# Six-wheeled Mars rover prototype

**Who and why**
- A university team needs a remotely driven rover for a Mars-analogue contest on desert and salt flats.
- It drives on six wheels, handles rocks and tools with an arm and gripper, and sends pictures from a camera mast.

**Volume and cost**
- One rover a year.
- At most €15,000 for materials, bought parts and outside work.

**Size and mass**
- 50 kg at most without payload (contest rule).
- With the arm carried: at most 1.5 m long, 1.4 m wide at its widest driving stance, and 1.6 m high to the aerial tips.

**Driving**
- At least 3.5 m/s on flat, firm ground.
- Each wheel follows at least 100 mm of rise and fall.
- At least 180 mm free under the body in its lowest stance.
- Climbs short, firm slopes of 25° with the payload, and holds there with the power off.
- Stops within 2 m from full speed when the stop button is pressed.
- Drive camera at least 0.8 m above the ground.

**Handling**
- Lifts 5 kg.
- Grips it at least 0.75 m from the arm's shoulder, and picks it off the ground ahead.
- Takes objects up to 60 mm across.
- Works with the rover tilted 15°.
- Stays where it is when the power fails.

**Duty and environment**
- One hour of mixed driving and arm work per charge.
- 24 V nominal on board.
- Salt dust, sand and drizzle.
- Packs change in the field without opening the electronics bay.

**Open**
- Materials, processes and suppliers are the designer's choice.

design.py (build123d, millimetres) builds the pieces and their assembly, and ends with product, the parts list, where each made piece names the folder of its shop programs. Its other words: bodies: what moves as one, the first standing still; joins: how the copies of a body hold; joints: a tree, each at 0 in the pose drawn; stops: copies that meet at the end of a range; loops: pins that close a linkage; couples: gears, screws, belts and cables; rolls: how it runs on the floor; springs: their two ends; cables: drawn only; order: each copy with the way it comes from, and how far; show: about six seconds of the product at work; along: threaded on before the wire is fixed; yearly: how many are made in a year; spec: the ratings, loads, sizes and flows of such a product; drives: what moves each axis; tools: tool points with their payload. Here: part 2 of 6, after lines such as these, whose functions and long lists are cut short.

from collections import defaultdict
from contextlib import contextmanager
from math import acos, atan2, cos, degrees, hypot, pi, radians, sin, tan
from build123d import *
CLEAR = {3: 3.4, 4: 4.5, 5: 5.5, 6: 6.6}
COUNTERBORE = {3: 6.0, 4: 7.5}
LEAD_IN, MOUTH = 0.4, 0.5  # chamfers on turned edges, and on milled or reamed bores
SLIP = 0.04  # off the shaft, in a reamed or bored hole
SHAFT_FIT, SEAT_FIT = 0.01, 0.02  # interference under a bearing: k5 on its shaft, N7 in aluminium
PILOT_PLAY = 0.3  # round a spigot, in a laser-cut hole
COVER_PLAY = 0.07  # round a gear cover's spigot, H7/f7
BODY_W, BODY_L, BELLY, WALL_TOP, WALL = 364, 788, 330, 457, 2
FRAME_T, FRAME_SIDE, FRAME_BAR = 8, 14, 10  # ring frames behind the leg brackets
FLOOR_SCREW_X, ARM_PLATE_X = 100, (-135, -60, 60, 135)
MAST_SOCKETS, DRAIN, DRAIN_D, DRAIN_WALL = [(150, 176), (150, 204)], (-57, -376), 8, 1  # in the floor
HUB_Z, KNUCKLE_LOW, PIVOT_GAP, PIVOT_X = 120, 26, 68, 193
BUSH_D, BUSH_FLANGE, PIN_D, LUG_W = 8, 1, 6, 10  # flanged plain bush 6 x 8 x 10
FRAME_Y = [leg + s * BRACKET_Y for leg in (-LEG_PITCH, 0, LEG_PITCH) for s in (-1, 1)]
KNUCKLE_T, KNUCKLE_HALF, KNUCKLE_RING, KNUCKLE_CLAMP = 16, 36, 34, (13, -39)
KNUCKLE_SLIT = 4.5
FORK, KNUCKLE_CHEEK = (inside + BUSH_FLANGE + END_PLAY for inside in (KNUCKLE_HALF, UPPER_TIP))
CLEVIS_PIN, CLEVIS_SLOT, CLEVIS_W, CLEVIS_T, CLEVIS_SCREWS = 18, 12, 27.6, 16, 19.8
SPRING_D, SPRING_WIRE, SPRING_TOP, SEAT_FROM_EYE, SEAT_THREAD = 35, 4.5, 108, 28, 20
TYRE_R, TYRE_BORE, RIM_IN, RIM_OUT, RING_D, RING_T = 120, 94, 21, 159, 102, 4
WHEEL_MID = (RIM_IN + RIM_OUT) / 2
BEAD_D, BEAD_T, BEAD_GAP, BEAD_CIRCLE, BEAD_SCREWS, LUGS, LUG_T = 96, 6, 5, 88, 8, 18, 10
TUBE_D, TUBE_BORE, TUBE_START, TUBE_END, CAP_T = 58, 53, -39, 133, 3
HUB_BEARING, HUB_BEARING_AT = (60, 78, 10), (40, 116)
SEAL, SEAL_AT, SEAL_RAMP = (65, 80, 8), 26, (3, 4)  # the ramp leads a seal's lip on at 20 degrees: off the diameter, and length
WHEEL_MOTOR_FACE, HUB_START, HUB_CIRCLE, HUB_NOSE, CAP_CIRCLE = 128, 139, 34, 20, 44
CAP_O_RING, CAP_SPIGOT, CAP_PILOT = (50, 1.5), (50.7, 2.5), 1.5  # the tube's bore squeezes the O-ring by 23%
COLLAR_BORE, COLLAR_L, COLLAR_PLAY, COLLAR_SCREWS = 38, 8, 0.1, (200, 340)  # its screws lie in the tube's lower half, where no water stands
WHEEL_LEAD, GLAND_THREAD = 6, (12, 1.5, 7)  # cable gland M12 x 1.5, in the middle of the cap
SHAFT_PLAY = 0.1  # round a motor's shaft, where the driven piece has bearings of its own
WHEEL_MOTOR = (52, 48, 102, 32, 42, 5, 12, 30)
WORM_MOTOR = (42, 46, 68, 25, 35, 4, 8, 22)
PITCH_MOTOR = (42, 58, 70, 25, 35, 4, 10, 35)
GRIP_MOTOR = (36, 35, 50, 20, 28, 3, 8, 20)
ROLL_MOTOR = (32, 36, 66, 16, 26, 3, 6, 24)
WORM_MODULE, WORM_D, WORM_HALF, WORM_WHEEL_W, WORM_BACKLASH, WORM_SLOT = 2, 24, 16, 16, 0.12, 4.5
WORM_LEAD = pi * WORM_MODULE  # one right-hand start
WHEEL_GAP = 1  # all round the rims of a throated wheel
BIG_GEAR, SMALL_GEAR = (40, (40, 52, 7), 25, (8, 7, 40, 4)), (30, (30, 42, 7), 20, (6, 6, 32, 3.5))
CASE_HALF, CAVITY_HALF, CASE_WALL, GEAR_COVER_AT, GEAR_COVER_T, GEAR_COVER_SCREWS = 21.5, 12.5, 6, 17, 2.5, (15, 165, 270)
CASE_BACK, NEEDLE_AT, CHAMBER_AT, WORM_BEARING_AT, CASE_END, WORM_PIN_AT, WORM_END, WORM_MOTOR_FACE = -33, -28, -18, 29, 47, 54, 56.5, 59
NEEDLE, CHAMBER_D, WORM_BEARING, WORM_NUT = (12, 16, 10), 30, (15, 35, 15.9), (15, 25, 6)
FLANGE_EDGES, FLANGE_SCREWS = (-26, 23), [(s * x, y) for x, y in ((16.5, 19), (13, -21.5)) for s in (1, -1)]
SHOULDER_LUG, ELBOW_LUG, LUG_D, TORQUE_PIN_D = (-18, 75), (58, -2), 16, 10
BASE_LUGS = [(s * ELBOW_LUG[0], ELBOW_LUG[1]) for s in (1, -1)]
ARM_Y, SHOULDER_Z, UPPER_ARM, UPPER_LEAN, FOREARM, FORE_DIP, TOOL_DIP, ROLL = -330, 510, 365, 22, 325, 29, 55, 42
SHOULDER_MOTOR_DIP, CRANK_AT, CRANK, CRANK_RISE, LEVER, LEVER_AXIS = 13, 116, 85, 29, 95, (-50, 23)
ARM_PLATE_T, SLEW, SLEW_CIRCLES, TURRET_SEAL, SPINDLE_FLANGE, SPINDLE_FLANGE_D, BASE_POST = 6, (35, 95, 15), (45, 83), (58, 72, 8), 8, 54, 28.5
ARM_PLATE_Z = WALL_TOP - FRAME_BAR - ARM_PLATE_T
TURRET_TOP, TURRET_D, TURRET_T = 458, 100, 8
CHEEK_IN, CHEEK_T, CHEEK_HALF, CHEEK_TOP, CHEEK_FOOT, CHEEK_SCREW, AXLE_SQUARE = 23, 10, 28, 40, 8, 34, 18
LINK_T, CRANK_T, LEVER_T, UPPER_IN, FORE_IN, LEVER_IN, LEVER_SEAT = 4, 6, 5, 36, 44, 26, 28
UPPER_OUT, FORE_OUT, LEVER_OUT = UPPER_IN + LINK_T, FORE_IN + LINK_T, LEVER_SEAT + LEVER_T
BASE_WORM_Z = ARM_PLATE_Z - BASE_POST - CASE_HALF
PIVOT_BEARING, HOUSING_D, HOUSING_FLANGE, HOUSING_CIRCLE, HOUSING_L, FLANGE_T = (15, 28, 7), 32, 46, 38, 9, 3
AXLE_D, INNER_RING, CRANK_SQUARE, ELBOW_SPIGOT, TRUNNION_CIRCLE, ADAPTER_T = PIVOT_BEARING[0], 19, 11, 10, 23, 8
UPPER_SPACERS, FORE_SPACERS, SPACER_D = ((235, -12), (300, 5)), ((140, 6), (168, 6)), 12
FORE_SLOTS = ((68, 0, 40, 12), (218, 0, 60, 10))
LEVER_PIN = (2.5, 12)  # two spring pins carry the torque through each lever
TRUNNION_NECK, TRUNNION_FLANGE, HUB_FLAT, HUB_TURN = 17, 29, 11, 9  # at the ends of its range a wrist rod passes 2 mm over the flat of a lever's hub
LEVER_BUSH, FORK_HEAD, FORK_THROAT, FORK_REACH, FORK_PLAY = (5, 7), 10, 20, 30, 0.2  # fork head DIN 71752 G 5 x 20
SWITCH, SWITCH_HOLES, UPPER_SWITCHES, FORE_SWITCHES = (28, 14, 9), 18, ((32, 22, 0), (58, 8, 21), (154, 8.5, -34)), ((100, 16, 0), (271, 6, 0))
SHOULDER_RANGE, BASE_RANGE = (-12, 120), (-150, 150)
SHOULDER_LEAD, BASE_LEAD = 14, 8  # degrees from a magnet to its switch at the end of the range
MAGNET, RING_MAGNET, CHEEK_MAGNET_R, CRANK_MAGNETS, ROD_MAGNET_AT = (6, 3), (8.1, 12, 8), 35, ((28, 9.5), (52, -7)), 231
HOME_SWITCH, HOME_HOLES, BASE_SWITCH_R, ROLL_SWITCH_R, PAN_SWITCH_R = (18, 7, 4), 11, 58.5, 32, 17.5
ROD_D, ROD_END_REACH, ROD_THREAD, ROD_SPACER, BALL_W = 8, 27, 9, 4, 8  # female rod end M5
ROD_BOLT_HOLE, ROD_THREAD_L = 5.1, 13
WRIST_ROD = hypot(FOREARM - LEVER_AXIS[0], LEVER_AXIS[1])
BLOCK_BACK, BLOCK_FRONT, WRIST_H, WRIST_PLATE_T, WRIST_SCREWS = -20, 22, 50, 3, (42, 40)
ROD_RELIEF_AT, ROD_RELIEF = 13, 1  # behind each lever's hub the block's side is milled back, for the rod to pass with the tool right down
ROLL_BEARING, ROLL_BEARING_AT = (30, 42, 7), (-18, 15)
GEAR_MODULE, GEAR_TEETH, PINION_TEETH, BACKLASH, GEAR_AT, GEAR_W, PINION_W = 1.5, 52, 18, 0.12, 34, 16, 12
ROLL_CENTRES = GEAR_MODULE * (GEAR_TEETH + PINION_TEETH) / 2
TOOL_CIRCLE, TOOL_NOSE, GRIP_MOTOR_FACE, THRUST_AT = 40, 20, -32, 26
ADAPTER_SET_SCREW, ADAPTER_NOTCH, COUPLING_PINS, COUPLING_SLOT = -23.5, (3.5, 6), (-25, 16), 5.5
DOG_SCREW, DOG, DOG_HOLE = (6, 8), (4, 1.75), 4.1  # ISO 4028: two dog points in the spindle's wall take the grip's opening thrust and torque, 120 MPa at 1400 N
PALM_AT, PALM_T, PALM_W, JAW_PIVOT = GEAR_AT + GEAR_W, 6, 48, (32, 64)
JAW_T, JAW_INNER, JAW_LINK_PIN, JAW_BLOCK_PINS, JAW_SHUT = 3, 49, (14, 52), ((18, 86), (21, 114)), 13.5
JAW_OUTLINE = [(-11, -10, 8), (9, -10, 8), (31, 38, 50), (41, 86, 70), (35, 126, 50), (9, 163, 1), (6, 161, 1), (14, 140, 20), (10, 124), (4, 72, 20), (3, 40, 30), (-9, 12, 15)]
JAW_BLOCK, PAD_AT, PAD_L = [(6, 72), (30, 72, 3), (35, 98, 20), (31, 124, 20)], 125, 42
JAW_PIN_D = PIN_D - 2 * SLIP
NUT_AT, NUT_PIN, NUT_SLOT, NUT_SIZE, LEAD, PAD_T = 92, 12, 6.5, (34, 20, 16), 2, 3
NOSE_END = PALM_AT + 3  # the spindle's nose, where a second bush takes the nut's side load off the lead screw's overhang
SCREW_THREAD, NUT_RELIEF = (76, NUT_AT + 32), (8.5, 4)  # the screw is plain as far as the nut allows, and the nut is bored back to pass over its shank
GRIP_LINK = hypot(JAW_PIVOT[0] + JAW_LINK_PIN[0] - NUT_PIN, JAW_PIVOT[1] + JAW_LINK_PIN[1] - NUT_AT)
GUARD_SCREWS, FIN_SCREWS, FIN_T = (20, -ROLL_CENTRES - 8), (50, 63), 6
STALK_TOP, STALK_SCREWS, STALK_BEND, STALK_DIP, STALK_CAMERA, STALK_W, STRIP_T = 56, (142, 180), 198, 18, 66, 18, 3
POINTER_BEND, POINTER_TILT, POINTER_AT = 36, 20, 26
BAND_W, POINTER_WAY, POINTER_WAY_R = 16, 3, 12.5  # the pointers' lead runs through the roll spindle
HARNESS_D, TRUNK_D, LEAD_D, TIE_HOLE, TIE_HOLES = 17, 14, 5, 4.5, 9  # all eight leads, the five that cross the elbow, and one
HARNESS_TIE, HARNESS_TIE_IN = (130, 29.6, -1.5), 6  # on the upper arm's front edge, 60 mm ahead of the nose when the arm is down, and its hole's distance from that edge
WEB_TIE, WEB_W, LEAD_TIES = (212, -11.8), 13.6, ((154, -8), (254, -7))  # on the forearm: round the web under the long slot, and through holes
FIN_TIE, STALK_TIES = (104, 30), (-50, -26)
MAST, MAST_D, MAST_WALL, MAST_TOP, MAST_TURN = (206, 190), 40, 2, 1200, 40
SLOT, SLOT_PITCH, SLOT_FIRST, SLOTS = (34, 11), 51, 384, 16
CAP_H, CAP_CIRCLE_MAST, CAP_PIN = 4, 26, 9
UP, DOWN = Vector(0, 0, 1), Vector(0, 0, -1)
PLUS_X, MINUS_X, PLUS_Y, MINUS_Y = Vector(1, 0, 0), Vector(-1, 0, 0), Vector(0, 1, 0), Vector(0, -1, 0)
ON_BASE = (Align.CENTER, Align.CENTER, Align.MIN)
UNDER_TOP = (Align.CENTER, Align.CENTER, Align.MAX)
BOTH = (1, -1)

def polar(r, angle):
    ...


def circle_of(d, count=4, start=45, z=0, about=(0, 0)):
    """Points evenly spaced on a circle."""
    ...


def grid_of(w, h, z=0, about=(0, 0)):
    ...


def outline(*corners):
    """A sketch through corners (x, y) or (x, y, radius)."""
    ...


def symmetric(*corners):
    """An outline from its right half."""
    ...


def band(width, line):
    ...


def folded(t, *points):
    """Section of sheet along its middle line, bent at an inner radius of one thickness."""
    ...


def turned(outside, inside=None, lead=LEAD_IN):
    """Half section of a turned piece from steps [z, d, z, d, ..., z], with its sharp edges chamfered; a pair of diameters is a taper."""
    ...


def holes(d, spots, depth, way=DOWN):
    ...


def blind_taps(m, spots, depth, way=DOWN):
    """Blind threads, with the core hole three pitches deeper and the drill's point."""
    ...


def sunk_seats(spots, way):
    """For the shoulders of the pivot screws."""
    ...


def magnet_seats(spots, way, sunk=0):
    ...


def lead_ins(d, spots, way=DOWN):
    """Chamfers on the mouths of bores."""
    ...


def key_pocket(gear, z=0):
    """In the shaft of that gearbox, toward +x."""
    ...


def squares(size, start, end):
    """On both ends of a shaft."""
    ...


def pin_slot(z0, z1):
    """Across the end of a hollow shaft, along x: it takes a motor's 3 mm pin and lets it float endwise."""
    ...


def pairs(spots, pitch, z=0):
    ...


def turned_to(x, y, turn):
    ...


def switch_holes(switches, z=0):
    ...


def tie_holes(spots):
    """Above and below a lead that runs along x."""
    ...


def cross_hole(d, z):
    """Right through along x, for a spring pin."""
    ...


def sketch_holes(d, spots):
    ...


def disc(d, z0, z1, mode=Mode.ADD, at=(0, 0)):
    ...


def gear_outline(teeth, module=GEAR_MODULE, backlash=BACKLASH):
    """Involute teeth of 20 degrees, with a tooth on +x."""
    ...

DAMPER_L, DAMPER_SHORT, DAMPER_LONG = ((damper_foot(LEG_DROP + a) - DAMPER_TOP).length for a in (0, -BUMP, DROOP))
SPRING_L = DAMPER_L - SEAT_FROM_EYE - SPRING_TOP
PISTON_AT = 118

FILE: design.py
def make_damper_rod():
    with BuildPart() as rod:
        revolve(turned([PISTON_AT, 14.9, PISTON_AT + 5, 8, DAMPER_L - 36, SEAT_THREAD, DAMPER_L - 14, 10, DAMPER_L - 5]), Axis.Z)
        with Locations((0, 0, DAMPER_L)):
            Cylinder(7, CLEVIS_SLOT - 0.4, rotation=(0, 90, 0))
        holes(PIN_D + 0.05, [(CLEVIS_SLOT, 0, DAMPER_L)], 2 * CLEVIS_SLOT, MINUS_X)
    return rod.part


def make_leg_spring():
    with BuildPart() as spring:
        disc(SPRING_D, 0, SPRING_L)
        disc(SPRING_D - 2 * SPRING_WIRE, 0, SPRING_L, Mode.SUBTRACT)
    return spring.part


def make_spring_seat():  # M20 x 1.5, sets the preload
    with BuildPart() as seat:
        revolve(turned([-4, SPRING_D - 2 * SPRING_WIRE - 0.5, 0, SPRING_D, 5], [-4, SEAT_THREAD, 5], lead=0.3), Axis.Z)
    return seat.part


def make_knuckle():
    """z along the wheel's axis, y up."""
    half, top, (ear, screw) = KNUCKLE_HALF, PIVOT_GAP - KNUCKLE_LOW, KNUCKLE_CLAMP
    cheek = KNUCKLE_CHEEK
    with BuildPart() as knuckle:
        with BuildSketch():
            add(symmetric((ear, screw - 6, 2), (ear, -KNUCKLE_LOW - 7, 3.5), (half, -KNUCKLE_LOW - 7, 3), (half, top + 8, 2), (cheek, top + 8, 2), (cheek, 31, 3.5), (12, KNUCKLE_RING - 0.5, 20)))
            Circle(TUBE_D / 2, mode=Mode.SUBTRACT)
            with Locations((0, screw)):  # the clamp's slit
                Rectangle(KNUCKLE_SLIT, 30, mode=Mode.SUBTRACT)
        extrude(amount=KNUCKLE_T / 2, both=True)
        lead_ins(TUBE_D, [(0, 0, KNUCKLE_T / 2)])
        for s in BOTH:
            holes(BUSH_D, [(s * half, top, 0)], LUG_W, MINUS_X * s)
            blind_taps(5, [(s * half, -KNUCKLE_LOW, 0)], 15, MINUS_X * s)
            sunk_seats([(s * half, -KNUCKLE_LOW, 0)], MINUS_X * s)
        holes(CLEAR[4], [(ear, screw - 1, 0)], ear, MINUS_X)
        holes(4, [(-ear, screw - 1, 0)], ear, PLUS_X)
    return knuckle.part


# ---------------------------------------------------------------- wheels
BARREL_IN, BARREL_OUT = RIM_IN + RING_T, RIM_OUT - RING_T
CIRCLIP_AT, COLLAR_AT = HUB_BEARING_AT[1] + HUB_BEARING[2], TUBE_START + CAP_SPIGOT[1]


def collar_holes(d, z):
    for angle in COLLAR_SCREWS:
        holes(d, [(0, 0, z)], TUBE_D, Vector(*polar(1, angle)))


def make_motor_tube():  # hard-anodised and polished where the seal runs; the motor's pilot is bored in one chucking with the bearing seats
    (d, _, b), (first, second), track = HUB_BEARING, HUB_BEARING_AT, SEAL[0]
    with BuildPart() as tube:
        revolve(turned([TUBE_START, TUBE_D - SLIP, KNUCKLE_T / 2, track, first - SEAL_RAMP[1], (track, track - SEAL_RAMP[0]), first, d + SHAFT_FIT, first + b + 1, d - 1,
                        second - 1, d + SHAFT_FIT, CIRCLIP_AT, 57, CIRCLIP_AT + 2.15, d - 0.2, TUBE_END],  # groove for DIN 471 60 x 2
                       [TUBE_START, TUBE_BORE, WHEEL_MOTOR_FACE, WHEEL_MOTOR[3], TUBE_END]), Axis.Z)
        holes(CLEAR[5], circle_of(WHEEL_MOTOR[4], z=TUBE_END), TUBE_END - WHEEL_MOTOR_FACE)
        collar_holes(CLEAR[4], COLLAR_AT + COLLAR_L / 2)
    return tube.part


def make_motor_cap():
    end = CAP_SPIGOT[1] + CAP_PILOT
    with BuildPart() as cap:
        revolve(turned([-CAP_T, TUBE_D, 0, *CAP_SPIGOT, COLLAR_BORE - COLLAR_PLAY, end], [-CAP_T, GLAND_THREAD[0], end]), Axis.Z)
        holes(CLEAR[3], circle_of(CAP_CIRCLE, 3, 30, end), CAP_T + end)
    return cap.part


def make_cap_collar():  # screwed into the tube behind the motor; the cap is clamped flat on it
    with BuildPart() as collar:
        revolve(turned([0, TUBE_BORE - COLLAR_PLAY, COLLAR_L], [0, COLLAR_BORE, COLLAR_L]), Axis.Z)
        holes(3, circle_of(CAP_CIRCLE, 3, 30), COLLAR_L, UP)
        collar_holes(4, COLLAR_L / 2)
    return collar.part


def make_rim_barrel():
    (_, d, b), (first, second) = HUB_BEARING, HUB_BEARING_AT
    a, z = BARREL_IN, BARREL_OUT
    with BuildPart() as barrel:
        revolve(turned([a, BEAD_D, a + BEAD_GAP, 100, a + BEAD_GAP + 3, BEAD_D, a + 14, 84, z - 14, BEAD_D, z - BEAD_GAP - 3, 100, z - BEAD_GAP, BEAD_D, z],
                       [a, SEAL[1], first - 1, d - 2 * SEAT_FIT, first + b, d - 4, second, d - 2 * SEAT_FIT, second + b, SEAL[1], z]), Axis.Z)  # P7: the outer rings turn
        blind_taps(3, circle_of(BEAD_CIRCLE, BEAD_SCREWS, 22.5, z), 7.5)
        blind_taps(3, circle_of(BEAD_CIRCLE, BEAD_SCREWS, 22.5, a), 7.5, UP)
    return barrel.part


def make_bead_ring():
    with BuildPart() as ring:
        with BuildSketch():
            Circle(RING_D / 2)
            Circle(SEAL[1] / 2, mode=Mode.SUBTRACT)
            sketch_holes(CLEAR[3], circle_of(BEAD_CIRCLE, BEAD_SCREWS, 22.5))
        extrude(amount=RING_T)
    return ring.part


def make_wheel_face():
    with BuildPart() as face:
        with BuildSketch():
            Circle(RING_D / 2)
            sketch_holes(HUB_NOSE + PILOT_PLAY, [(0, 0)])
            sketch_holes(15, circle_of(56, start=0))
            sketch_holes(8, circle_of(68))
            sketch_holes(CLEAR[4], circle_of(HUB_CIRCLE))
            sketch_holes(CLEAR[3], circle_of(BEAD_CIRCLE, BEAD_SCREWS, 22.5))
        extrude(amount=RING_T)
    return face.part


WHEEL_KEY, PITCH_KEY = (4, 7.8), (3, 6.4)  # DIN 6885 keyways: width, and reach from the axis


def keyway(key, z0, z1):
    with Locations((0, 0, z0)):
        Box(key[1], key[0], z1 - z0, align=(Align.MIN, Align.CENTER, Align.MIN), mode=Mode.SUBTRACT)


def make_wheel_hub():  # it floats on the motor's shaft and takes only torque, by the key
    with BuildPart() as hub:
        revolve(turned([HUB_START, 24, BARREL_OUT - 8, 42, BARREL_OUT, HUB_NOSE, RIM_OUT + 1], [HUB_START, WHEEL_MOTOR[6] + SHAFT_PLAY, RIM_OUT + 1]), Axis.Z)
        holes(4, circle_of(HUB_CIRCLE, z=BARREL_OUT), 8)
        keyway(WHEEL_KEY, HUB_START, RIM_OUT + 1)
    return hub.part


BEAD_OUT = BARREL_OUT - WHEEL_MID
TYRE_INSIDE = [(54, BEAD_OUT - BEAD_T), (78, 68, 25), (103, 60, 22), (109, 22, 100)]


def across_the_tyre(corners):
    return Plane.XZ * outline(*corners, *[(r, -w, *radius) for r, w, *radius in corners[::-1]])


def make_tyre():
    crown = hypot(TYRE_R, LUG_T / 2) - TYRE_R
    top = TYRE_R - crown
    long_lug = outline((110, 1), (top, 3), (top, 30), (114, 64), (103, 76), (91, 76), (87, 70), (100, 62), (108, 40))
    short_lug = outline((110, 6), (top - 0.5, 8), (top - 0.5, 30), (113, 58), (102, 68), (100, 62), (108, 40))
    with BuildPart() as tyre:
        revolve(across_the_tyre([(TYRE_BORE / 2, BEAD_OUT), (53, BEAD_OUT), (80, 76, 30), (107, 65, 25), (114, 23, 100)]), Axis.Z)
        revolve(across_the_tyre([(TYRE_BORE / 2, BEAD_OUT - BEAD_T), *TYRE_INSIDE]), Axis.Z, mode=Mode.SUBTRACT)
        lugs = [extrude(Plane.XZ * lug, LUG_T / 2, both=True, mode=Mode.PRIVATE) for lug in (long_lug, short_lug)]
        step = 360 / LUGS
        add([lug.rotate(Axis.X, flip).rotate(Axis.Z, step * (k + j / 2 + flip / 720))
             for k in range(LUGS) for j, lug in enumerate(lugs) for flip in (0, 180)])
    return tyre.part


def make_tyre_insert():
    with BuildPart() as insert:
        revolve(across_the_tyre([(50.5, BEAD_OUT - BEAD_T - 0.2), *[(r - 0.2, w - 0.2, *radius) for r, w, *radius in TYRE_INSIDE]]), Axis.Z)
    return insert.part


# ---------------------------------------------------------------- worm gearboxes; z along the wheel's axis, the worm toward +y, its motor toward +x
WORM_NUT_AT = WORM_BEARING_AT + WORM_BEARING[2]
FLANGE_SPIGOT, MOTOR_FLANGE_T = CASE_END - WORM_NUT_AT, WORM_MOTOR_FACE - CASE_END


def centres_of(gear):
    return (WORM_D + WORM_MODULE * gear[0]) / 2


def rims_of(gear):
    """A throated wheel's outside diameter: one module more than its throat."""
    return WORM_MODULE * (gear[0] + 3)


def cavity_of(gear):
    return rims_of(gear) + 2 * WHEEL_GAP


def gear_cover_screws(gear, z):
    return [(*polar((cavity_of(gear) + CASE_WALL) / 2, angle), z) for angle in GEAR_COVER_SCREWS]


def worm_case(gear, lugs, tapped=False):
    """Both axes are bored in this one piece, which fixes the mesh."""
    (_, seat, width), c, cavity = gear[1], centres_of(gear), cavity_of(gear)
    low, high, roof = c + FLANGE_EDGES[0], c + FLANGE_EDGES[1], c + WORM_BEARING[1] / 2 + 3
    with BuildSketch(mode=Mode.PRIVATE) as blank:
        Circle(cavity / 2 + CASE_WALL)
        add(outline((0, low), (CASE_END, low, 1), (CASE_END, high, 1), (CASE_END - 12, high, 3), (WORM_BEARING_AT, roof), (CASE_BACK + 9, roof, 6), (CASE_BACK, c + 11, 6), (CASE_BACK, low)))
        for x, y in lugs:
            SlotCenterPoint((x / 2, y) if y < low else (x, c), (x, y), LUG_D)
    with BuildPart() as case:
        extrude(Face(blank.wire().offset_2d(8.5).offset_2d(-8.5)), CASE_HALF, UP, both=True)
        disc(cavity + 2 * CASE_WALL + 0.6, GEAR_COVER_AT, CASE_HALF, Mode.SUBTRACT)
        disc(cavity, -CAVITY_HALF, CASE_HALF, Mode.SUBTRACT)
        disc(seat - SEAT_FIT, -CAVITY_HALF - width, 0, Mode.SUBTRACT)
        disc(seat - 4, -CASE_HALF, 0, Mode.SUBTRACT)
        lead_ins(cavity, [(0, 0, GEAR_COVER_AT)])
        lead_ins(seat - SEAT_FIT, [(0, 0, -CAVITY_HALF)])
        blind_taps(3, gear_cover_screws(gear, GEAR_COVER_AT), 7)
        for d, bottom in ((WORM_BEARING[1], WORM_BEARING_AT), (CHAMBER_D, CHAMBER_AT), (NEEDLE[1] - SEAT_FIT, NEEDLE_AT - 1)):
            holes(d, [(CASE_END, c, 0)], CASE_END - bottom, MINUS_X)
        lead_ins(WORM_BEARING[1], [(CASE_END, c, 0)], MINUS_X)
        blind_taps(4, [(CASE_END, c + y, z) for z, y in FLANGE_SCREWS], 9, MINUS_X)
        tops = [(*lug, CASE_HALF) for lug in lugs]
        if tapped:
            blind_taps(6, tops, 18)
        else:
            holes(TORQUE_PIN_D, tops, 2 * CASE_HALF)
            lead_ins(TORQUE_PIN_D, tops)
    return case.part


def make_base_case():
    return worm_case(SMALL_GEAR, BASE_LUGS, tapped=True)


def make_shoulder_case():
    return worm_case(BIG_GEAR, [SHOULDER_LUG])


def make_elbow_case():
    return worm_case(SMALL_GEAR, [ELBOW_LUG])


def gear_cover(gear):
    """Its spigot goes in with flange sealant."""
    (_, seat, width), cavity, top = gear[1], cavity_of(gear), GEAR_COVER_AT + GEAR_COVER_T
    with BuildPart() as cover:
        revolve(turned([CAVITY_HALF, cavity - COVER_PLAY, GEAR_COVER_AT, cavity + 2 * CASE_WALL, top, seat + 8, CASE_HALF],
                       [CAVITY_HALF, seat - SEAT_FIT, CAVITY_HALF + width, seat - 4, CASE_HALF]), Axis.Z)
        holes(CLEAR[3], gear_cover_screws(gear, top), GEAR_COVER_T)
    return cover.part


def make_big_gear_cover():
    return gear_cover(BIG_GEAR)


def make_small_gear_cover():
    return gear_cover(SMALL_GEAR)


def make_motor_flange():  # z along the worm from the case's end; its spigot nips the outer ring of the worm's bearing
    seat = MOTOR_FLANGE_T - 7
    with BuildPart() as flange:
        extrude(symmetric((CASE_HALF, FLANGE_EDGES[0], 3), (CASE_HALF, FLANGE_EDGES[1], 3)), MOTOR_FLANGE_T)
        disc(WORM_BEARING[1] - SLIP, -FLANGE_SPIGOT, 0)
        disc(WORM_NUT[1] + 1, -FLANGE_SPIGOT, MOTOR_FLANGE_T - 4, Mode.SUBTRACT)
        disc(WORM_MOTOR[3], 0, MOTOR_FLANGE_T, Mode.SUBTRACT)
        lead_ins(WORM_MOTOR[3], [(0, 0, MOTOR_FLANGE_T)])
        holes(CLEAR[4], circle_of(WORM_MOTOR[4]) + [(x, y, 0) for x, y in FLANGE_SCREWS], MOTOR_FLANGE_T, UP)
        holes(COUNTERBORE[4], circle_of(WORM_MOTOR[4], z=-FLANGE_SPIGOT), seat + FLANGE_SPIGOT, UP)
    return flange.part


WORM_TIP, WORM_ROOT = WORM_D + 2 * WORM_MODULE, WORM_D - 2.5 * WORM_MODULE


def worm_gap(d):
    """Width of the thread's groove at that diameter."""
    return WORM_LEAD / 2 + (d - WORM_D) * tan(radians(20))


def worm_blank(stock=0):
    """The worm shaft without its thread, with that stock on its two journals; M15 x 1 at the motor's end."""
    bore, journal = WORM_MOTOR[6] + SHAFT_PLAY, WORM_BEARING[0] + SHAFT_FIT + stock
    with BuildPart() as blank:
        revolve(turned([NEEDLE_AT, NEEDLE[0] + stock, -WORM_HALF, WORM_TIP, WORM_HALF, WORM_ROOT - 1, WORM_BEARING_AT, journal,
                        WORM_NUT_AT - 3, (journal, WORM_NUT[0] - 0.6), WORM_NUT_AT - 2, 13.5, WORM_NUT_AT + 0.5, WORM_NUT[0], WORM_END], [NEEDLE_AT, 0, WORM_MOTOR_FACE - WORM_MOTOR[7] - 1, bore, WORM_END]), Axis.Z)
        pin_slot(WORM_END - WORM_SLOT, WORM_END)
    return blank.part


def make_worm_shaft():  # case-hardened, with ground journals and polished flanks; the groove crosses +x at z = 0
    start, turns = -4 * WORM_LEAD, 7
    with BuildSketch(Plane.XZ) as section:
        add(outline(*[(d / 2, start + s * worm_gap(d) / 2) for d, s in ((WORM_ROOT, -1), (WORM_TIP + 1, -1), (WORM_TIP + 1, 1), (WORM_ROOT, 1))]))
    groove = sweep(section.sketch, Helix(WORM_LEAD, WORM_LEAD, WORM_D / 2, center=(0, 0, start)), is_frenet=True)
    with BuildPart() as shaft:
        add(worm_blank())
        for k in range(1, turns + 1):
            add(Pos(0, 0, k * WORM_LEAD) * groove, mode=Mode.SUBTRACT)
    return shaft.part


def make_worm_wheel(gear):  # bought with its hub finished; the throat of its teeth isn't drawn
    teeth, (journal, _, _), bore, (width, height, _, depth) = gear
    twist = degrees(WORM_WHEEL_W / (WORM_D * teeth / 2))
    start = (Pos(0, 0, -WORM_WHEEL_W / 2) * Rot(0, 0, -twist / 2) * gear_outline(teeth, WORM_MODULE, WORM_BACKLASH)).face()
    hub, rim = CASE_HALF - 0.5, WORM_MODULE * (teeth - 6)
    with BuildPart() as wheel:
        add(Solid.extrude_linear_with_rotation(start, (0, 0, -WORM_WHEEL_W / 2), UP * WORM_WHEEL_W, twist))
        if rim > journal + 16:
            for s in BOTH:
                holes(rim, [(0, 0, s * WORM_WHEEL_W / 2)], 4, DOWN * s)
        revolve(turned([-hub, journal + SHAFT_FIT, -CAVITY_HALF, journal + 3.5, CAVITY_HALF, journal + SHAFT_FIT, hub]), Axis.Z)
        disc(bore, -hub, hub, Mode.SUBTRACT)
        for s in BOTH:
            lead_ins(bore, [(0, 0, s * hub)], DOWN * s)
        keyway((width, bore / 2 - depth + height + 0.3), -hub, hub)
    return wheel.part


def make_torque_pin():  # holds a gearbox between the upper arm's plates
    half = UPPER_OUT - 0.5
    with BuildPart() as pin:
        revolve(turned([-half, TORQUE_PIN_D - SLIP, half]), Axis.Z)
        tap_both_ends(5, half, 12)
    return pin.part


def sleeve(d, bore, length, lead=LEAD_IN):
    with BuildPart() as ring:
        revolve(turned([0, d, length], [0, bore, length], lead), Axis.Z)
    return ring.part


def make_pin_sleeve():
    return sleeve(LUG_D, TORQUE_PIN_D + 0.1, UPPER_IN - CASE_HALF)


def make_base_post():
    return sleeve(LUG_D, CLEAR[6], BASE_POST)


# ---------------------------------------------------------------- arm base
ARM_PLATE_SCREWS = [(x, y - ARM_Y) for x in ARM_PLATE_X for y in FRAME_Y[:2]]
SLEW_Z = ARM_PLATE_Z - SLEW[2]
CHEEK_X = CHEEK_IN + CHEEK_T / 2
# A switch has one output for each pole, so the two magnets of a joint face opposite ways
TURRET_MAGNETS = [90 - limit + s * BASE_LEAD for s, limit in zip(BOTH, BASE_RANGE)]
SHOULDER_SWITCH_AT = 90 - UPPER_LEAN + degrees(atan2(UPPER_SWITCHES[0][1], UPPER_SWITCHES[0][0]))
CHEEK_MAGNETS = [(*polar(CHEEK_MAGNET_R, SHOULDER_SWITCH_AT + limit - s * SHOULDER_LEAD), CHEEK_T / 2) for s, limit in zip(BOTH, SHOULDER_RANGE)]  # 2 mT at the switch near each end of the range, where it stops short of them


def make_arm_plate():
    front, back = FRAME_Y[0] - FRAME_T / 2 - ARM_Y, FRAME_Y[1] + FRAME_T - ARM_Y
    with BuildPart() as plate:
        with BuildSketch():
            add(symmetric((140, front, 2), (140, front + 16, 6), (78, front + 44, 10), (78, back - 48, 10), (140, back - 20, 6), (140, back, 2)))
            sketch_holes(TURRET_SEAL[1], [(0, 0)])
        extrude(amount=ARM_PLATE_T)
        lead_ins(TURRET_SEAL[1], [(0, 0, ARM_PLATE_T)])
        holes(4, circle_of(SLEW_CIRCLES[1], 8, 0), ARM_PLATE_T, UP)
        holes(3, pairs([(0, BASE_SWITCH_R)], SWITCH_HOLES), ARM_PLATE_T, UP)
        holes(CLEAR[6], BASE_LUGS, ARM_PLATE_T, UP)
        holes(CLEAR[4], ARM_PLATE_SCREWS, ARM_PLATE_T, UP)
        holes(DRAIN_D + 0.1, [(DRAIN[0], DRAIN[1] - ARM_Y)], ARM_PLATE_T, UP)
    return plate.part


def make_base_spindle():
    middle = BASE_WORM_Z - SLEW_Z
    with BuildPart() as spindle:
        revolve(turned([middle - CASE_HALF, SMALL_GEAR[2] - SLIP, -SPINDLE_FLANGE, SPINDLE_FLANGE_D, 0, SLEW[0] - SLIP, 5]), Axis.Z)
        holes(CLEAR[4], circle_of(SLEW_CIRCLES[0], 8, 0), SPINDLE_FLANGE)
        key_pocket(SMALL_GEAR, middle)
    return spindle.part


def make_turret_foot():  # its flange roofs the seal, which runs on the hard-anodised neck
    top, neck = TURRET_TOP - ARM_PLATE_Z, TURRET_SEAL[0]
    with BuildPart() as foot:
        revolve(turned([-5, SLEW[0] - SLIP, 0, (neck - SEAL_RAMP[0], neck), SEAL_RAMP[1], neck, top - TURRET_T, TURRET_D, top]), Axis.Z)
        holes(CLEAR[4], circle_of(SLEW_CIRCLES[0], 8, 0, top), top)
        holes(COUNTERBORE[4], circle_of(SLEW_CIRCLES[0], 8, 0, top), 4)
        holes(5, grid_of(2 * CHEEK_X, 2 * CHEEK_SCREW, top), TURRET_T)
        for angle in TURRET_MAGNETS:
            magnet_seats([(*polar(TURRET_D / 2, angle), top - TURRET_T / 2)], -Vector(*polar(1, angle)), 0.2)
    return foot.part


def make_turret_cheek():
    """y up from the shoulder's axis."""
    low = TURRET_TOP - SHOULDER_Z
    with BuildPart() as cheek:
        with BuildSketch():
            add(symmetric((CHEEK_SCREW + 6, low), (CHEEK_SCREW + 6, low + CHEEK_FOOT, 1), (CHEEK_HALF, low + CHEEK_FOOT, 1), (CHEEK_HALF, CHEEK_TOP, CHEEK_HALF - 1)))
            Rectangle(AXLE_SQUARE, AXLE_SQUARE, mode=Mode.SUBTRACT)
        extrude(amount=CHEEK_T / 2, both=True)
        holes(CLEAR[5], [(s * CHEEK_SCREW, low, 0) for s in BOTH], CHEEK_FOOT, PLUS_Y)
        magnet_seats(CHEEK_MAGNETS, DOWN)
    return cheek.part


# ---------------------------------------------------------------- upper arm and forearm
SHOULDER_CASE_TURN = UPPER_LEAN - SHOULDER_MOTOR_DIP - 90
# In the upper arm's plane: x up the arm, y toward its front
TORQUE_PINS = [tuple(Vector(*SHOULDER_LUG).rotate(Axis.Z, SHOULDER_CASE_TURN))[:2], (CRANK_AT + ELBOW_LUG[0], ELBOW_LUG[1])]
TAIL = polar(CRANK, 180 + FORE_DIP - CRANK_RISE)


def make_upper_arm_plate():
    axes = [(0, 0), (CRANK_AT, 0), (UPPER_ARM, 0)]
    with BuildPart() as plate:
        with BuildSketch():
            add(outline((-33, -31, 12), (74, -34, 200), (UPPER_ARM + 24, -23, 22), (UPPER_ARM + 24, 23, 22), (116, 30, 200), (70, 40, 40), (20, 31, 200), (-33, 31, 12)))
            sketch_holes(HOUSING_D, axes)
            sketch_holes(CLEAR[5], UPPER_SPACERS)
            sketch_holes(TIE_HOLE, [tuple((turned_to(*HARNESS_TIE) * Pos(0, -HARNESS_TIE_IN)).position)])
        extrude(amount=LINK_T)
        holes(TORQUE_PIN_D, TORQUE_PINS, LINK_T, UP)
        holes(3, [spot for axis in axes for spot in circle_of(HOUSING_CIRCLE, about=axis)] + switch_holes(UPPER_SWITCHES), LINK_T, UP)
    return plate.part


def forearm_plate(lever_screw_hole):
    """x toward the wrist, y up."""
    with BuildPart() as plate:
        with BuildSketch():
            add(outline((-94, -19, 8), (10, -27, 100), (250, -17, 200), (FOREARM + 24, -25, 22), (FOREARM + 24, 25, 22), (260, 17, 200), (40, 25, 150), (-38, 50, 40), (-88, 48, 8)))
            sketch_holes(HOUSING_D + PILOT_PLAY, [LEVER_AXIS, (FOREARM, 0)])
            sketch_holes(CLEAR[5], FORE_SPACERS)
            sketch_holes(TIE_HOLE, tie_holes(LEAD_TIES))
            for x, y, length, width in FORE_SLOTS:
                with Locations((x, y)):
                    SlotOverall(length, width, mode=Mode.SUBTRACT)
        extrude(amount=LINK_T)
        holes(3, circle_of(HOUSING_CIRCLE, about=(FOREARM, 0)) + switch_holes(FORE_SWITCHES), LINK_T, UP)
        holes(lever_screw_hole, circle_of(HOUSING_CIRCLE, about=LEVER_AXIS), LINK_T, UP)
        holes(ELBOW_SPIGOT, [(0, 0, 0)], LINK_T, UP)
        holes(ROD_BOLT_HOLE, [TAIL], LINK_T, UP)
    return plate.part


def make_left_forearm_plate():
    return forearm_plate(3)


def make_right_forearm_plate():  # the wrist motor's screws pass through it
    return forearm_plate(CLEAR[3])

def make_bearing_housing():
    """The flange lies on z = 0 and stands up; the barrel goes down through the plate."""
    low = FLANGE_T - HOUSING_L
    with BuildPart() as housing:
        revolve(turned([low, HOUSING_D - SLIP, 0, HOUSING_FLANGE, FLANGE_T], [low, PIVOT_BEARING[1] - SEAT_FIT, low + PIVOT_BEARING[2], 24, FLANGE_T]), Axis.Z)
        holes(CLEAR[3], circle_of(HOUSING_CIRCLE), FLANGE_T, UP)
    return housing.part


BARREL_PAST = HOUSING_L - FLANGE_T - LINK_T  # how far a housing stands through its plate
SHOULDER_SEAT = UPPER_IN - BARREL_PAST
CRANK_SEAT = UPPER_OUT + BARREL_PAST - PIVOT_BEARING[2]
WRIST_SEAT = FORE_IN - BARREL_PAST
AXLE_HALF = SHOULDER_SEAT + PIVOT_BEARING[2] - 0.1


def tap_both_ends(m, half, depth):
    blind_taps(m, [(0, 0, half)], depth)
    blind_taps(m, [(0, 0, -half)], depth, UP)


def make_shoulder_axle():  # it stands still: squares in the cheeks, a key in the worm wheel
    half, cheek = AXLE_HALF, CHEEK_IN + CHEEK_T
    journal, collar = AXLE_D + SHAFT_FIT, AXLE_SQUARE - 0.5
    with BuildPart() as axle:
        revolve(turned([-half, journal, -SHOULDER_SEAT, collar, -cheek, BIG_GEAR[2] - SLIP, cheek, collar, SHOULDER_SEAT, journal, half]), Axis.Z)
        squares(AXLE_SQUARE, CHEEK_IN, cheek)
        key_pocket(BIG_GEAR)
        tap_both_ends(6, half, 13)
    return axle.part


def make_axle_ring():
    return sleeve(INNER_RING, AXLE_D + 0.1, FORE_IN - UPPER_OUT - BARREL_PAST, 0)


def make_elbow_axle():
    end = FORE_OUT - 0.5
    with BuildPart() as axle:
        revolve(turned([-end, ELBOW_SPIGOT - SLIP, -FORE_IN, AXLE_D + SHAFT_FIT, FORE_IN, ELBOW_SPIGOT - SLIP, end]), Axis.Z)
        tap_both_ends(6, end, 13)
    return axle.part


def make_crank_shaft():
    end = FORE_IN + CRANK_T - 0.2
    with BuildPart() as shaft:
        revolve(turned([-end, AXLE_D + SHAFT_FIT, -CRANK_SEAT, SMALL_GEAR[2] - SLIP, CRANK_SEAT, AXLE_D + SHAFT_FIT, end]), Axis.Z)
        squares(CRANK_SQUARE, end - CRANK_T, end)
        key_pocket(SMALL_GEAR)
        tap_both_ends(5, end, 12.5)
    return shaft.part


def make_crank():
    with BuildPart() as crank:
        with BuildSketch():
            add(outline((-17, -19, 16), (CRANK + 7, -7, 5), (CRANK + 7, 7, 5), (-17, 19, 16)))
            Rectangle(CRANK_SQUARE, CRANK_SQUARE, mode=Mode.SUBTRACT)
            sketch_holes(4.5, [(x, 0) for x in range(22, 72, 12)])
        extrude(amount=CRANK_T)
        holes(ROD_BOLT_HOLE, [(CRANK, 0, 0)], CRANK_T, UP)
    return crank.part


def cross_spacer(half):
    with BuildPart() as spacer:
        revolve(turned([-half, SPACER_D, half]), Axis.Z)
        tap_both_ends(5, half, 11)
    return spacer.part


def make_upper_arm_spacer():
    return cross_spacer(UPPER_IN)


def make_forearm_spacer():
    return cross_spacer(FORE_IN)


def rod_length(centres, reach):
    return round(centres - 2 * (reach - ROD_THREAD), 1)


def push_rod(centres, reach):
    half = rod_length(centres, reach) / 2
    with BuildPart() as rod:
        revolve(turned([-half, 5, ROD_THREAD_L + 1.5 - half, ROD_D, half - ROD_THREAD_L - 1.5, 5, half]), Axis.Z)  # M5 at both ends
    return rod.part


def make_elbow_rod():
    return push_rod(UPPER_ARM - CRANK_AT, ROD_END_REACH)


def make_wrist_rod():
    return push_rod(WRIST_ROD, FORK_REACH)


def make_rod_spacer():
    return sleeve(10, 5.2, ROD_SPACER, 0)


def make_crank_spacer():
    return sleeve(10, 5.2, ROD_SPACER + LINK_T - CRANK_T, 0)


def lever_pins(z, turn=0):
    return circle_of(TRUNNION_CIRCLE, 2, turn, z)


def make_lever():
    """Its rod lies in its plane, toward -y, and it curves away from it."""
    with BuildPart() as lever:
        with BuildSketch():
            Circle(16)
            with Locations(Rot(0, 0, HUB_TURN) * Pos(0, -HUB_FLAT)):
                Rectangle(32, 8, align=(Align.CENTER, Align.MAX), mode=Mode.SUBTRACT)
            add(band(14, [(0, 0), (62, 17, 50), (LEVER, 0)]))
            with Locations((LEVER, 0)):
                Circle(7.5)
            sketch_holes(TRUNNION_NECK + PILOT_PLAY, [(0, 0)])
            sketch_holes(LEVER_T, [(30, 8), (44, 12), (58, 13), (72, 11)])
        extrude(amount=LEVER_T)
        holes(CLEAR[3], circle_of(TRUNNION_CIRCLE, start=45 + HUB_TURN), LEVER_T, UP)
        holes(LEVER_PIN[0], lever_pins(0, HUB_TURN), LEVER_T, UP)
        holes(LEVER_BUSH[1], [(LEVER, 0, 0)], LEVER_T, UP)
    return lever.part


def make_lever_drum():
    with BuildPart() as drum:
        revolve(turned([-LEVER_IN, 30, 7 - LEVER_IN, 19, LEVER_IN - 7, 30, LEVER_IN], [-LEVER_IN, AXLE_D, LEVER_IN]), Axis.Z)
        for s in BOTH:
            holes(3, circle_of(TRUNNION_CIRCLE, z=s * LEVER_IN), 7, DOWN * s)
            holes(LEVER_PIN[0], lever_pins(s * LEVER_IN), 7, DOWN * s)
    return drum.part


def make_trunnion():  # its flange is clamped under the lever; all four are bored and keyed for the wrist motor, so that any one fits anywhere
    start, end, flange = LEVER_IN - 2, WRIST_SEAT + PIVOT_BEARING[2], LEVER_SEAT - LEVER_IN
    with BuildPart() as trunnion:
        revolve(turned([start, AXLE_D - SLIP, LEVER_IN, TRUNNION_FLANGE, LEVER_SEAT, TRUNNION_NECK, WRIST_SEAT, AXLE_D + SHAFT_FIT, end], [start, PITCH_MOTOR[6], end], lead=0.3), Axis.Z)
        Box(2 * TRUNNION_FLANGE, 2 * HUB_FLAT, 4 * end, mode=Mode.INTERSECT)
        holes(CLEAR[3], circle_of(TRUNNION_CIRCLE, z=LEVER_IN), flange, UP)
        holes(LEVER_PIN[0], lever_pins(LEVER_IN), flange, UP)
        keyway(PITCH_KEY, start, end)
    return trunnion.part


def make_wrist_motor_adapter():
    with BuildPart() as adapter:
        revolve(turned([0, HOUSING_FLANGE, ADAPTER_T], [0, PITCH_MOTOR[3] + 0.1, ADAPTER_T]), Axis.Z)
        holes(3, circle_of(HOUSING_CIRCLE), ADAPTER_T, UP)
        holes(CLEAR[4], circle_of(PITCH_MOTOR[4], start=0), ADAPTER_T, UP)
        holes(COUNTERBORE[4], circle_of(PITCH_MOTOR[4], start=0), 4.5, UP)
    return adapter.part


# ---------------------------------------------------------------- wrist and gripper; z along the tool, y toward the camera
PLATE_FRONT = BLOCK_FRONT + WRIST_PLATE_T
GUARD_SPOTS = [(s * GUARD_SCREWS[0], GUARD_SCREWS[1]) for s in BOTH]


def make_wrist_block():  # the bearings' outer rings slide in (H7), and the wrist plate clamps them
    with BuildPart() as block:
        with BuildSketch(Plane.XY.offset(BLOCK_BACK)):
            RectangleRounded(2 * LEVER_IN, WRIST_H, 4)
        extrude(amount=BLOCK_FRONT - BLOCK_BACK)
        with BuildSketch(Plane.YZ.offset(LEVER_IN - ROD_RELIEF), Plane.YZ.offset(-LEVER_IN)):
            with Locations(Rot(0, 0, HUB_TURN) * Pos(0, -ROD_RELIEF_AT)):
                Rectangle(2 * WRIST_H, WRIST_H, align=(Align.CENTER, Align.MAX))
        extrude(amount=ROD_RELIEF, mode=Mode.SUBTRACT)
        disc(ROLL_BEARING[1], ROLL_BEARING_AT[0], BLOCK_FRONT, Mode.SUBTRACT)
        disc(ROLL_BEARING[1] - 3.5, BLOCK_BACK, BLOCK_FRONT, Mode.SUBTRACT)
        lead_ins(ROLL_BEARING[1], [(0, 0, BLOCK_FRONT)])
        blind_taps(3, grid_of(*WRIST_SCREWS, BLOCK_FRONT), 7)
        holes(AXLE_D, [(LEVER_IN, 0, 0)], 2 * LEVER_IN, MINUS_X)  # the trunnions' seats, in line
        for s in BOTH:
            for d, spots in ((3, circle_of(TRUNNION_CIRCLE, start=45 + HUB_TURN)), (LEVER_PIN[0], lever_pins(0, HUB_TURN))):
                holes(d, [(s * LEVER_IN, y, z) for y, z, _ in spots], 10, MINUS_X * s)
    return block.part


def make_roll_spacer():  # between the outer rings
    length = ROLL_BEARING_AT[1] - ROLL_BEARING_AT[0] - ROLL_BEARING[2]
    with BuildPart() as spacer:
        revolve(turned([0, ROLL_BEARING[1] - 0.1, length], [0, ROLL_BEARING[1] - 3.5, length], lead=0.3), Axis.Z)
    return spacer.part


def make_wrist_plate():
    with BuildPart() as plate:
        with BuildSketch():
            add(symmetric((25, -ROLL_CENTRES - 19, 8), (LEVER_IN - 0.5, WRIST_H / 2, 3), (11, 44, 10), (8, FIN_SCREWS[1] + 7, 5)))
            sketch_holes(ROLL_BEARING[1] - 3.5, [(0, 0)])
            sketch_holes(ROLL_MOTOR[3] + PILOT_PLAY, [(0, -ROLL_CENTRES)])
            sketch_holes(CLEAR[3], grid_of(*WRIST_SCREWS) + circle_of(ROLL_MOTOR[4], start=0, about=(0, -ROLL_CENTRES)) + [(0, y) for y in FIN_SCREWS] + GUARD_SPOTS)
        extrude(amount=WRIST_PLATE_T)
        holes(3, pairs([(0, ROLL_SWITCH_R)], HOME_HOLES), WRIST_PLATE_T, UP)
    return plate.part


def make_roll_spindle():
    start, end = GRIP_MOTOR_FACE + 3, NOSE_END
    with BuildPart() as spindle:
        revolve(turned([start, GRIP_MOTOR[3] - SLIP, ROLL_BEARING_AT[0] + 0.2, ROLL_BEARING[0] + SHAFT_FIT, BLOCK_FRONT, 33, GEAR_AT - 6, 48, GEAR_AT, TOOL_NOSE - SLIP, end],
                       [start, 16.5, THRUST_AT + 2, 12, end]), Axis.Z)
        holes(4, circle_of(TOOL_CIRCLE, z=GEAR_AT), 6)  # tool flange
        holes(POINTER_WAY, [(POINTER_WAY_R, 0, GEAR_AT)], GEAR_AT - ROLL_BEARING_AT[0])
        holes(DOG_HOLE, [(0, GRIP_MOTOR[3] / 2, ADAPTER_SET_SCREW)], GRIP_MOTOR[3], MINUS_Y)
    return spindle.part


def make_grip_motor_adapter():
    with BuildPart() as adapter:
        revolve(turned([GRIP_MOTOR_FACE, GRIP_MOTOR[0], ROLL_BEARING_AT[0]], [GRIP_MOTOR_FACE, GRIP_MOTOR[3], ROLL_BEARING_AT[0]], lead=0.3), Axis.Z)
        holes(CLEAR[3], circle_of(GRIP_MOTOR[4], z=GRIP_MOTOR_FACE), 14, UP)
        holes(COUNTERBORE[3], circle_of(GRIP_MOTOR[4], z=ROLL_BEARING_AT[0]), 9)
        for s in BOTH:
            holes(DOG_SCREW[0], [(0, s * GRIP_MOTOR[0] / 2, ADAPTER_SET_SCREW)], 10, MINUS_Y * s)
        with Locations((GRIP_MOTOR[0] / 2, 0, ROLL_BEARING_AT[0])):  # lets the pointers' lead out
            Box(GRIP_MOTOR[0], *ADAPTER_NOTCH, align=UNDER_TOP, mode=Mode.SUBTRACT)
    return adapter.part


def make_screw_coupling():  # its front face is the lead screw's thrust collar; it floats 0.4 mm between the thrust bush and a washer on the motor
    start = GRIP_MOTOR_FACE + 4
    with BuildPart() as coupling:
        revolve(turned([start, 14, THRUST_AT], [start, GRIP_MOTOR[6], THRUST_AT]), Axis.Z)
        pin_slot(start, start + COUPLING_SLOT)
        cross_hole(3, COUPLING_PINS[1])
    return coupling.part


def make_lead_screw():  # bought Tr 8 x 2, right-hand, with a plain end and a pin hole
    with BuildPart() as screw:
        revolve(turned([COUPLING_PINS[1] - 10, 7.97, SCREW_THREAD[0], 8, SCREW_THREAD[1]]), Axis.Z)
        cross_hole(3, COUPLING_PINS[1])
    return screw.part


ROLL_MAGNET = (*polar(ROLL_SWITCH_R, 45), 0)


def make_roll_gear():
    with BuildPart() as gear:
        extrude(gear_outline(GEAR_TEETH), GEAR_W)
        holes(TOOL_NOSE, [(0, 0, 0)], GEAR_W, UP)
        holes(CLEAR[4], circle_of(TOOL_CIRCLE), GEAR_W, UP)
        holes(12, circle_of(50, start=0), GEAR_W, UP)
        holes(POINTER_WAY, [(POINTER_WAY_R, 0, 0)], GEAR_W, UP)
        magnet_seats([ROLL_MAGNET], UP)
    return gear.part


PINION_HUB = 7


def make_roll_pinion():
    with BuildPart() as pinion:
        extrude(gear_outline(PINION_TEETH), PINION_W)
        disc(16, -PINION_HUB, 0)
        holes(ROLL_MOTOR[6], [(0, 0, PINION_W)], PINION_W + PINION_HUB)
        cross_hole(2, -PINION_HUB / 2)
    return pinion.part


def make_pinion_guard():
    h = PALM_AT - PLATE_FRONT - 0.6
    with BuildPart() as guard:
        extrude(symmetric((25, -ROLL_CENTRES - 19, 8), (25, -ROLL_CENTRES + 8, 2)), h)
        with BuildSketch():
            with Locations((0, 12 - ROLL_CENTRES)):
                SlotCenterToCenter(24, 33, rotation=90)
        extrude(amount=h - 2, mode=Mode.SUBTRACT)
        holes(2.3, GUARD_SPOTS, 10, UP)
    return guard.part


def make_palm():
    """x is the way the jaws open."""
    x, t = JAW_PIVOT[0], JAW_PIVOT[1] - PALM_AT
    with BuildPart() as palm:
        with BuildSketch():
            RectangleRounded(2 * x + 14, PALM_W, 2)
        extrude(amount=t + 7)
        with Locations((0, 0, PALM_T)):
            Box(2 * x - 14, PALM_W, 2 * t, align=ON_BASE, mode=Mode.SUBTRACT)
        holes(TOOL_NOSE, [(0, 0, 0)], PALM_T, UP)
        holes(CLEAR[4], circle_of(TOOL_CIRCLE), PALM_T, UP)
        holes(POINTER_WAY, [(POINTER_WAY_R, 0, 0)], PALM_T, UP)
        holes(PIN_D, [(s * x, PALM_W / 2, t) for s in BOTH], PALM_W, MINUS_Y)
    return palm.part


def make_grip_nut():
    """z along the pins, y along the screw."""
    w, d, h = NUT_SIZE
    with BuildPart() as nut:
        extrude(symmetric((w / 2, -h / 2, 2), (w / 2, h / 2, 2)), d / 2, both=True)
        with Locations(*[(s * (NUT_SLOT + w / 2), 0, 0) for s in BOTH]):
            Box(w, h, FIN_T + 0.4, mode=Mode.SUBTRACT)  # slots for the links
        holes(8, [(0, h / 2, 0)], h, MINUS_Y)  # Tr 8 x 2
        holes(NUT_RELIEF[0], [(0, -h / 2, 0)], NUT_RELIEF[1], PLUS_Y)
        holes(4, [(s * NUT_PIN, 0, d / 2) for s in BOTH], d)
    return nut.part


def make_grip_link():
    with BuildPart() as link:
        with BuildSketch():
            with Locations((GRIP_LINK / 2, 0)):
                SlotCenterToCenter(GRIP_LINK, 10)
        extrude(amount=FIN_T / 2, both=True)
        holes(4.2, [(0, 0, FIN_T / 2)], FIN_T)
        holes(PIN_D, [(GRIP_LINK, 0, FIN_T / 2)], FIN_T)
    return link.part


def make_jaw_plate():
    """About its pivot: x outward, y toward the tip."""
    with BuildPart() as plate:
        with BuildSketch():
            add(outline(*JAW_OUTLINE))
            sketch_holes(CLEAR[3], [(0, 0), JAW_LINK_PIN, *JAW_BLOCK_PINS])
        extrude(amount=JAW_T / 2, both=True)
    return plate.part


def make_jaw_tooth():
    with BuildPart() as tooth:
        with BuildSketch():
            add(outline(*JAW_OUTLINE))
            add(outline((-20, -20), (50, -20), (50, JAW_BLOCK[0][1]), (-20, JAW_BLOCK[0][1])), mode=Mode.SUBTRACT)
        extrude(amount=JAW_T / 2, both=True)
        holes(PIN_D, [(*spot, JAW_T / 2) for spot in JAW_BLOCK_PINS], JAW_T)
    return tooth.part


JAW_BLOCK_W = (JAW_INNER - JAW_T) / 2
# The ends of the face under the pads, which lie flat on each other when the jaws are shut
PAD_SEAT = [Vector(PAD_T - JAW_PIVOT[0], PAD_AT + s * (PAD_L / 2 + 1)).rotate(Axis.Z, -JAW_SHUT) for s in BOTH]


def make_jaw_block():
    with BuildPart() as block:
        with BuildSketch():
            add(outline(*JAW_BLOCK, (14, PAD_SEAT[0].Y, 2), *[(end.X, end.Y) for end in PAD_SEAT]))
            sketch_holes(PIN_D + 0.3, JAW_BLOCK_PINS)
        extrude(amount=JAW_BLOCK_W)
    return block.part


def make_jaw_pad():
    with BuildPart() as pad:
        with BuildSketch():
            RectangleRounded(PAD_L, JAW_BLOCK_W - 2, 2)
        extrude(amount=PAD_T)
    return pad.part


def make_jaw_pin():
    with BuildPart() as pin:
        revolve(turned([-JAW_INNER / 2, JAW_PIN_D, JAW_INNER / 2], lead=0.3), Axis.Z)
        tap_both_ends(3, JAW_INNER / 2, 7)
    return pin.part


def make_pointer_bracket():
    t = STRIP_T
    reach = polar(POINTER_AT + 9, POINTER_TILT)
    with BuildPart() as bracket:
        extrude(Plane.YZ * folded(t, (8, t / 2), (POINTER_BEND, t / 2), (POINTER_BEND + reach[0], t / 2 + reach[1])), 19, both=True)
        with BuildSketch():
            with Locations(*[(s * 17, 63) for s in BOTH]):
                RectangleRounded(20, 80, 3)
        extrude(amount=30, mode=Mode.SUBTRACT)
        holes(CLEAR[4], circle_of(TOOL_CIRCLE)[:2], t, UP)
        holes(CLEAR[4], [POINTER_SEAT.position], t, -Plane(POINTER_SEAT).z_dir)
    return bracket.part


POINTER_SEAT = Pos(0, POINTER_BEND, STRIP_T / 2) * Rot(POINTER_TILT, 0, 0) * Pos(0, POINTER_AT, STRIP_T / 2)
FIN_FRAME = Rot(0, 0, -TOOL_DIP)  # the tool's axis in the fin's plane, where x is level and forward


def on_fin(along, above, *radius):
    point = (FIN_FRAME * Pos(along, above)).position
    return (point.X, point.Y, *radius)


def make_camera_fin():
    with BuildPart() as fin:
        with BuildSketch():
            add(outline(on_fin(PLATE_FRONT, 44), on_fin(42, 44, 4), on_fin(52, 92, 10), (130, STALK_TOP - 14, 10), (STALK_SCREWS[1] + 8, STALK_TOP - 9, 2),
                        (STALK_SCREWS[1] + 8, STALK_TOP, 1), (118, STALK_TOP, 6), on_fin(13, 86, 12), on_fin(PLATE_FRONT, FIN_SCREWS[1] + 9)))
        extrude(amount=FIN_T / 2, both=True)
        blind_taps(3, [(*on_fin(PLATE_FRONT, y), 0) for y in FIN_SCREWS], 8, Plane(FIN_FRAME).x_dir)
        holes(3, [(x, STALK_TOP, 0) for x in STALK_SCREWS], 14, MINUS_Y)
        holes(TIE_HOLE, [(x, y, FIN_T / 2) for x, y, _ in tie_holes([FIN_TIE])], FIN_T)
    return fin.part


STALK_SEAT = Pos(STALK_BEND, 0, STRIP_T / 2) * Rot(0, STALK_DIP, 0) * Pos(STALK_CAMERA, 0, -STRIP_T / 2)


def make_camera_stalk():
    t = STRIP_T
    reach = polar(STALK_CAMERA + 14, -STALK_DIP)
    with BuildPart() as stalk:
        extrude(Plane.XZ * folded(t, (STALK_SCREWS[0] - 8, t / 2), (STALK_BEND, t / 2), (STALK_BEND + reach[0], t / 2 + reach[1])), STALK_W / 2, both=True)
        holes(CLEAR[3], [(x, 0, 0) for x in STALK_SCREWS], t, UP)
        holes(CLEAR[3], [(STALK_SEAT * Pos(s * 8, 0)).position for s in BOTH], t, Plane(STALK_SEAT).z_dir)
    return stalk.part


# ---------------------------------------------------------------- mast
def make_mast():
    with BuildPart() as mast:
        disc(MAST_D, BELLY, MAST_TOP)
        disc(MAST_D - 2 * MAST_WALL, BELLY, MAST_TOP, Mode.SUBTRACT)
        with BuildSketch(Plane.XZ, Plane.YZ):
            with Locations(*[(0, SLOT_FIRST + k * SLOT_PITCH) for k in range(SLOTS)]):
                SlotOverall(*SLOT, rotation=90)
        extrude(amount=MAST_D, both=True, mode=Mode.SUBTRACT)
        holes(CLEAR[4], [(0, MAST_D / 2, MAST_TOP - CAP_PIN)], MAST_D, MINUS_Y)
    return mast.part
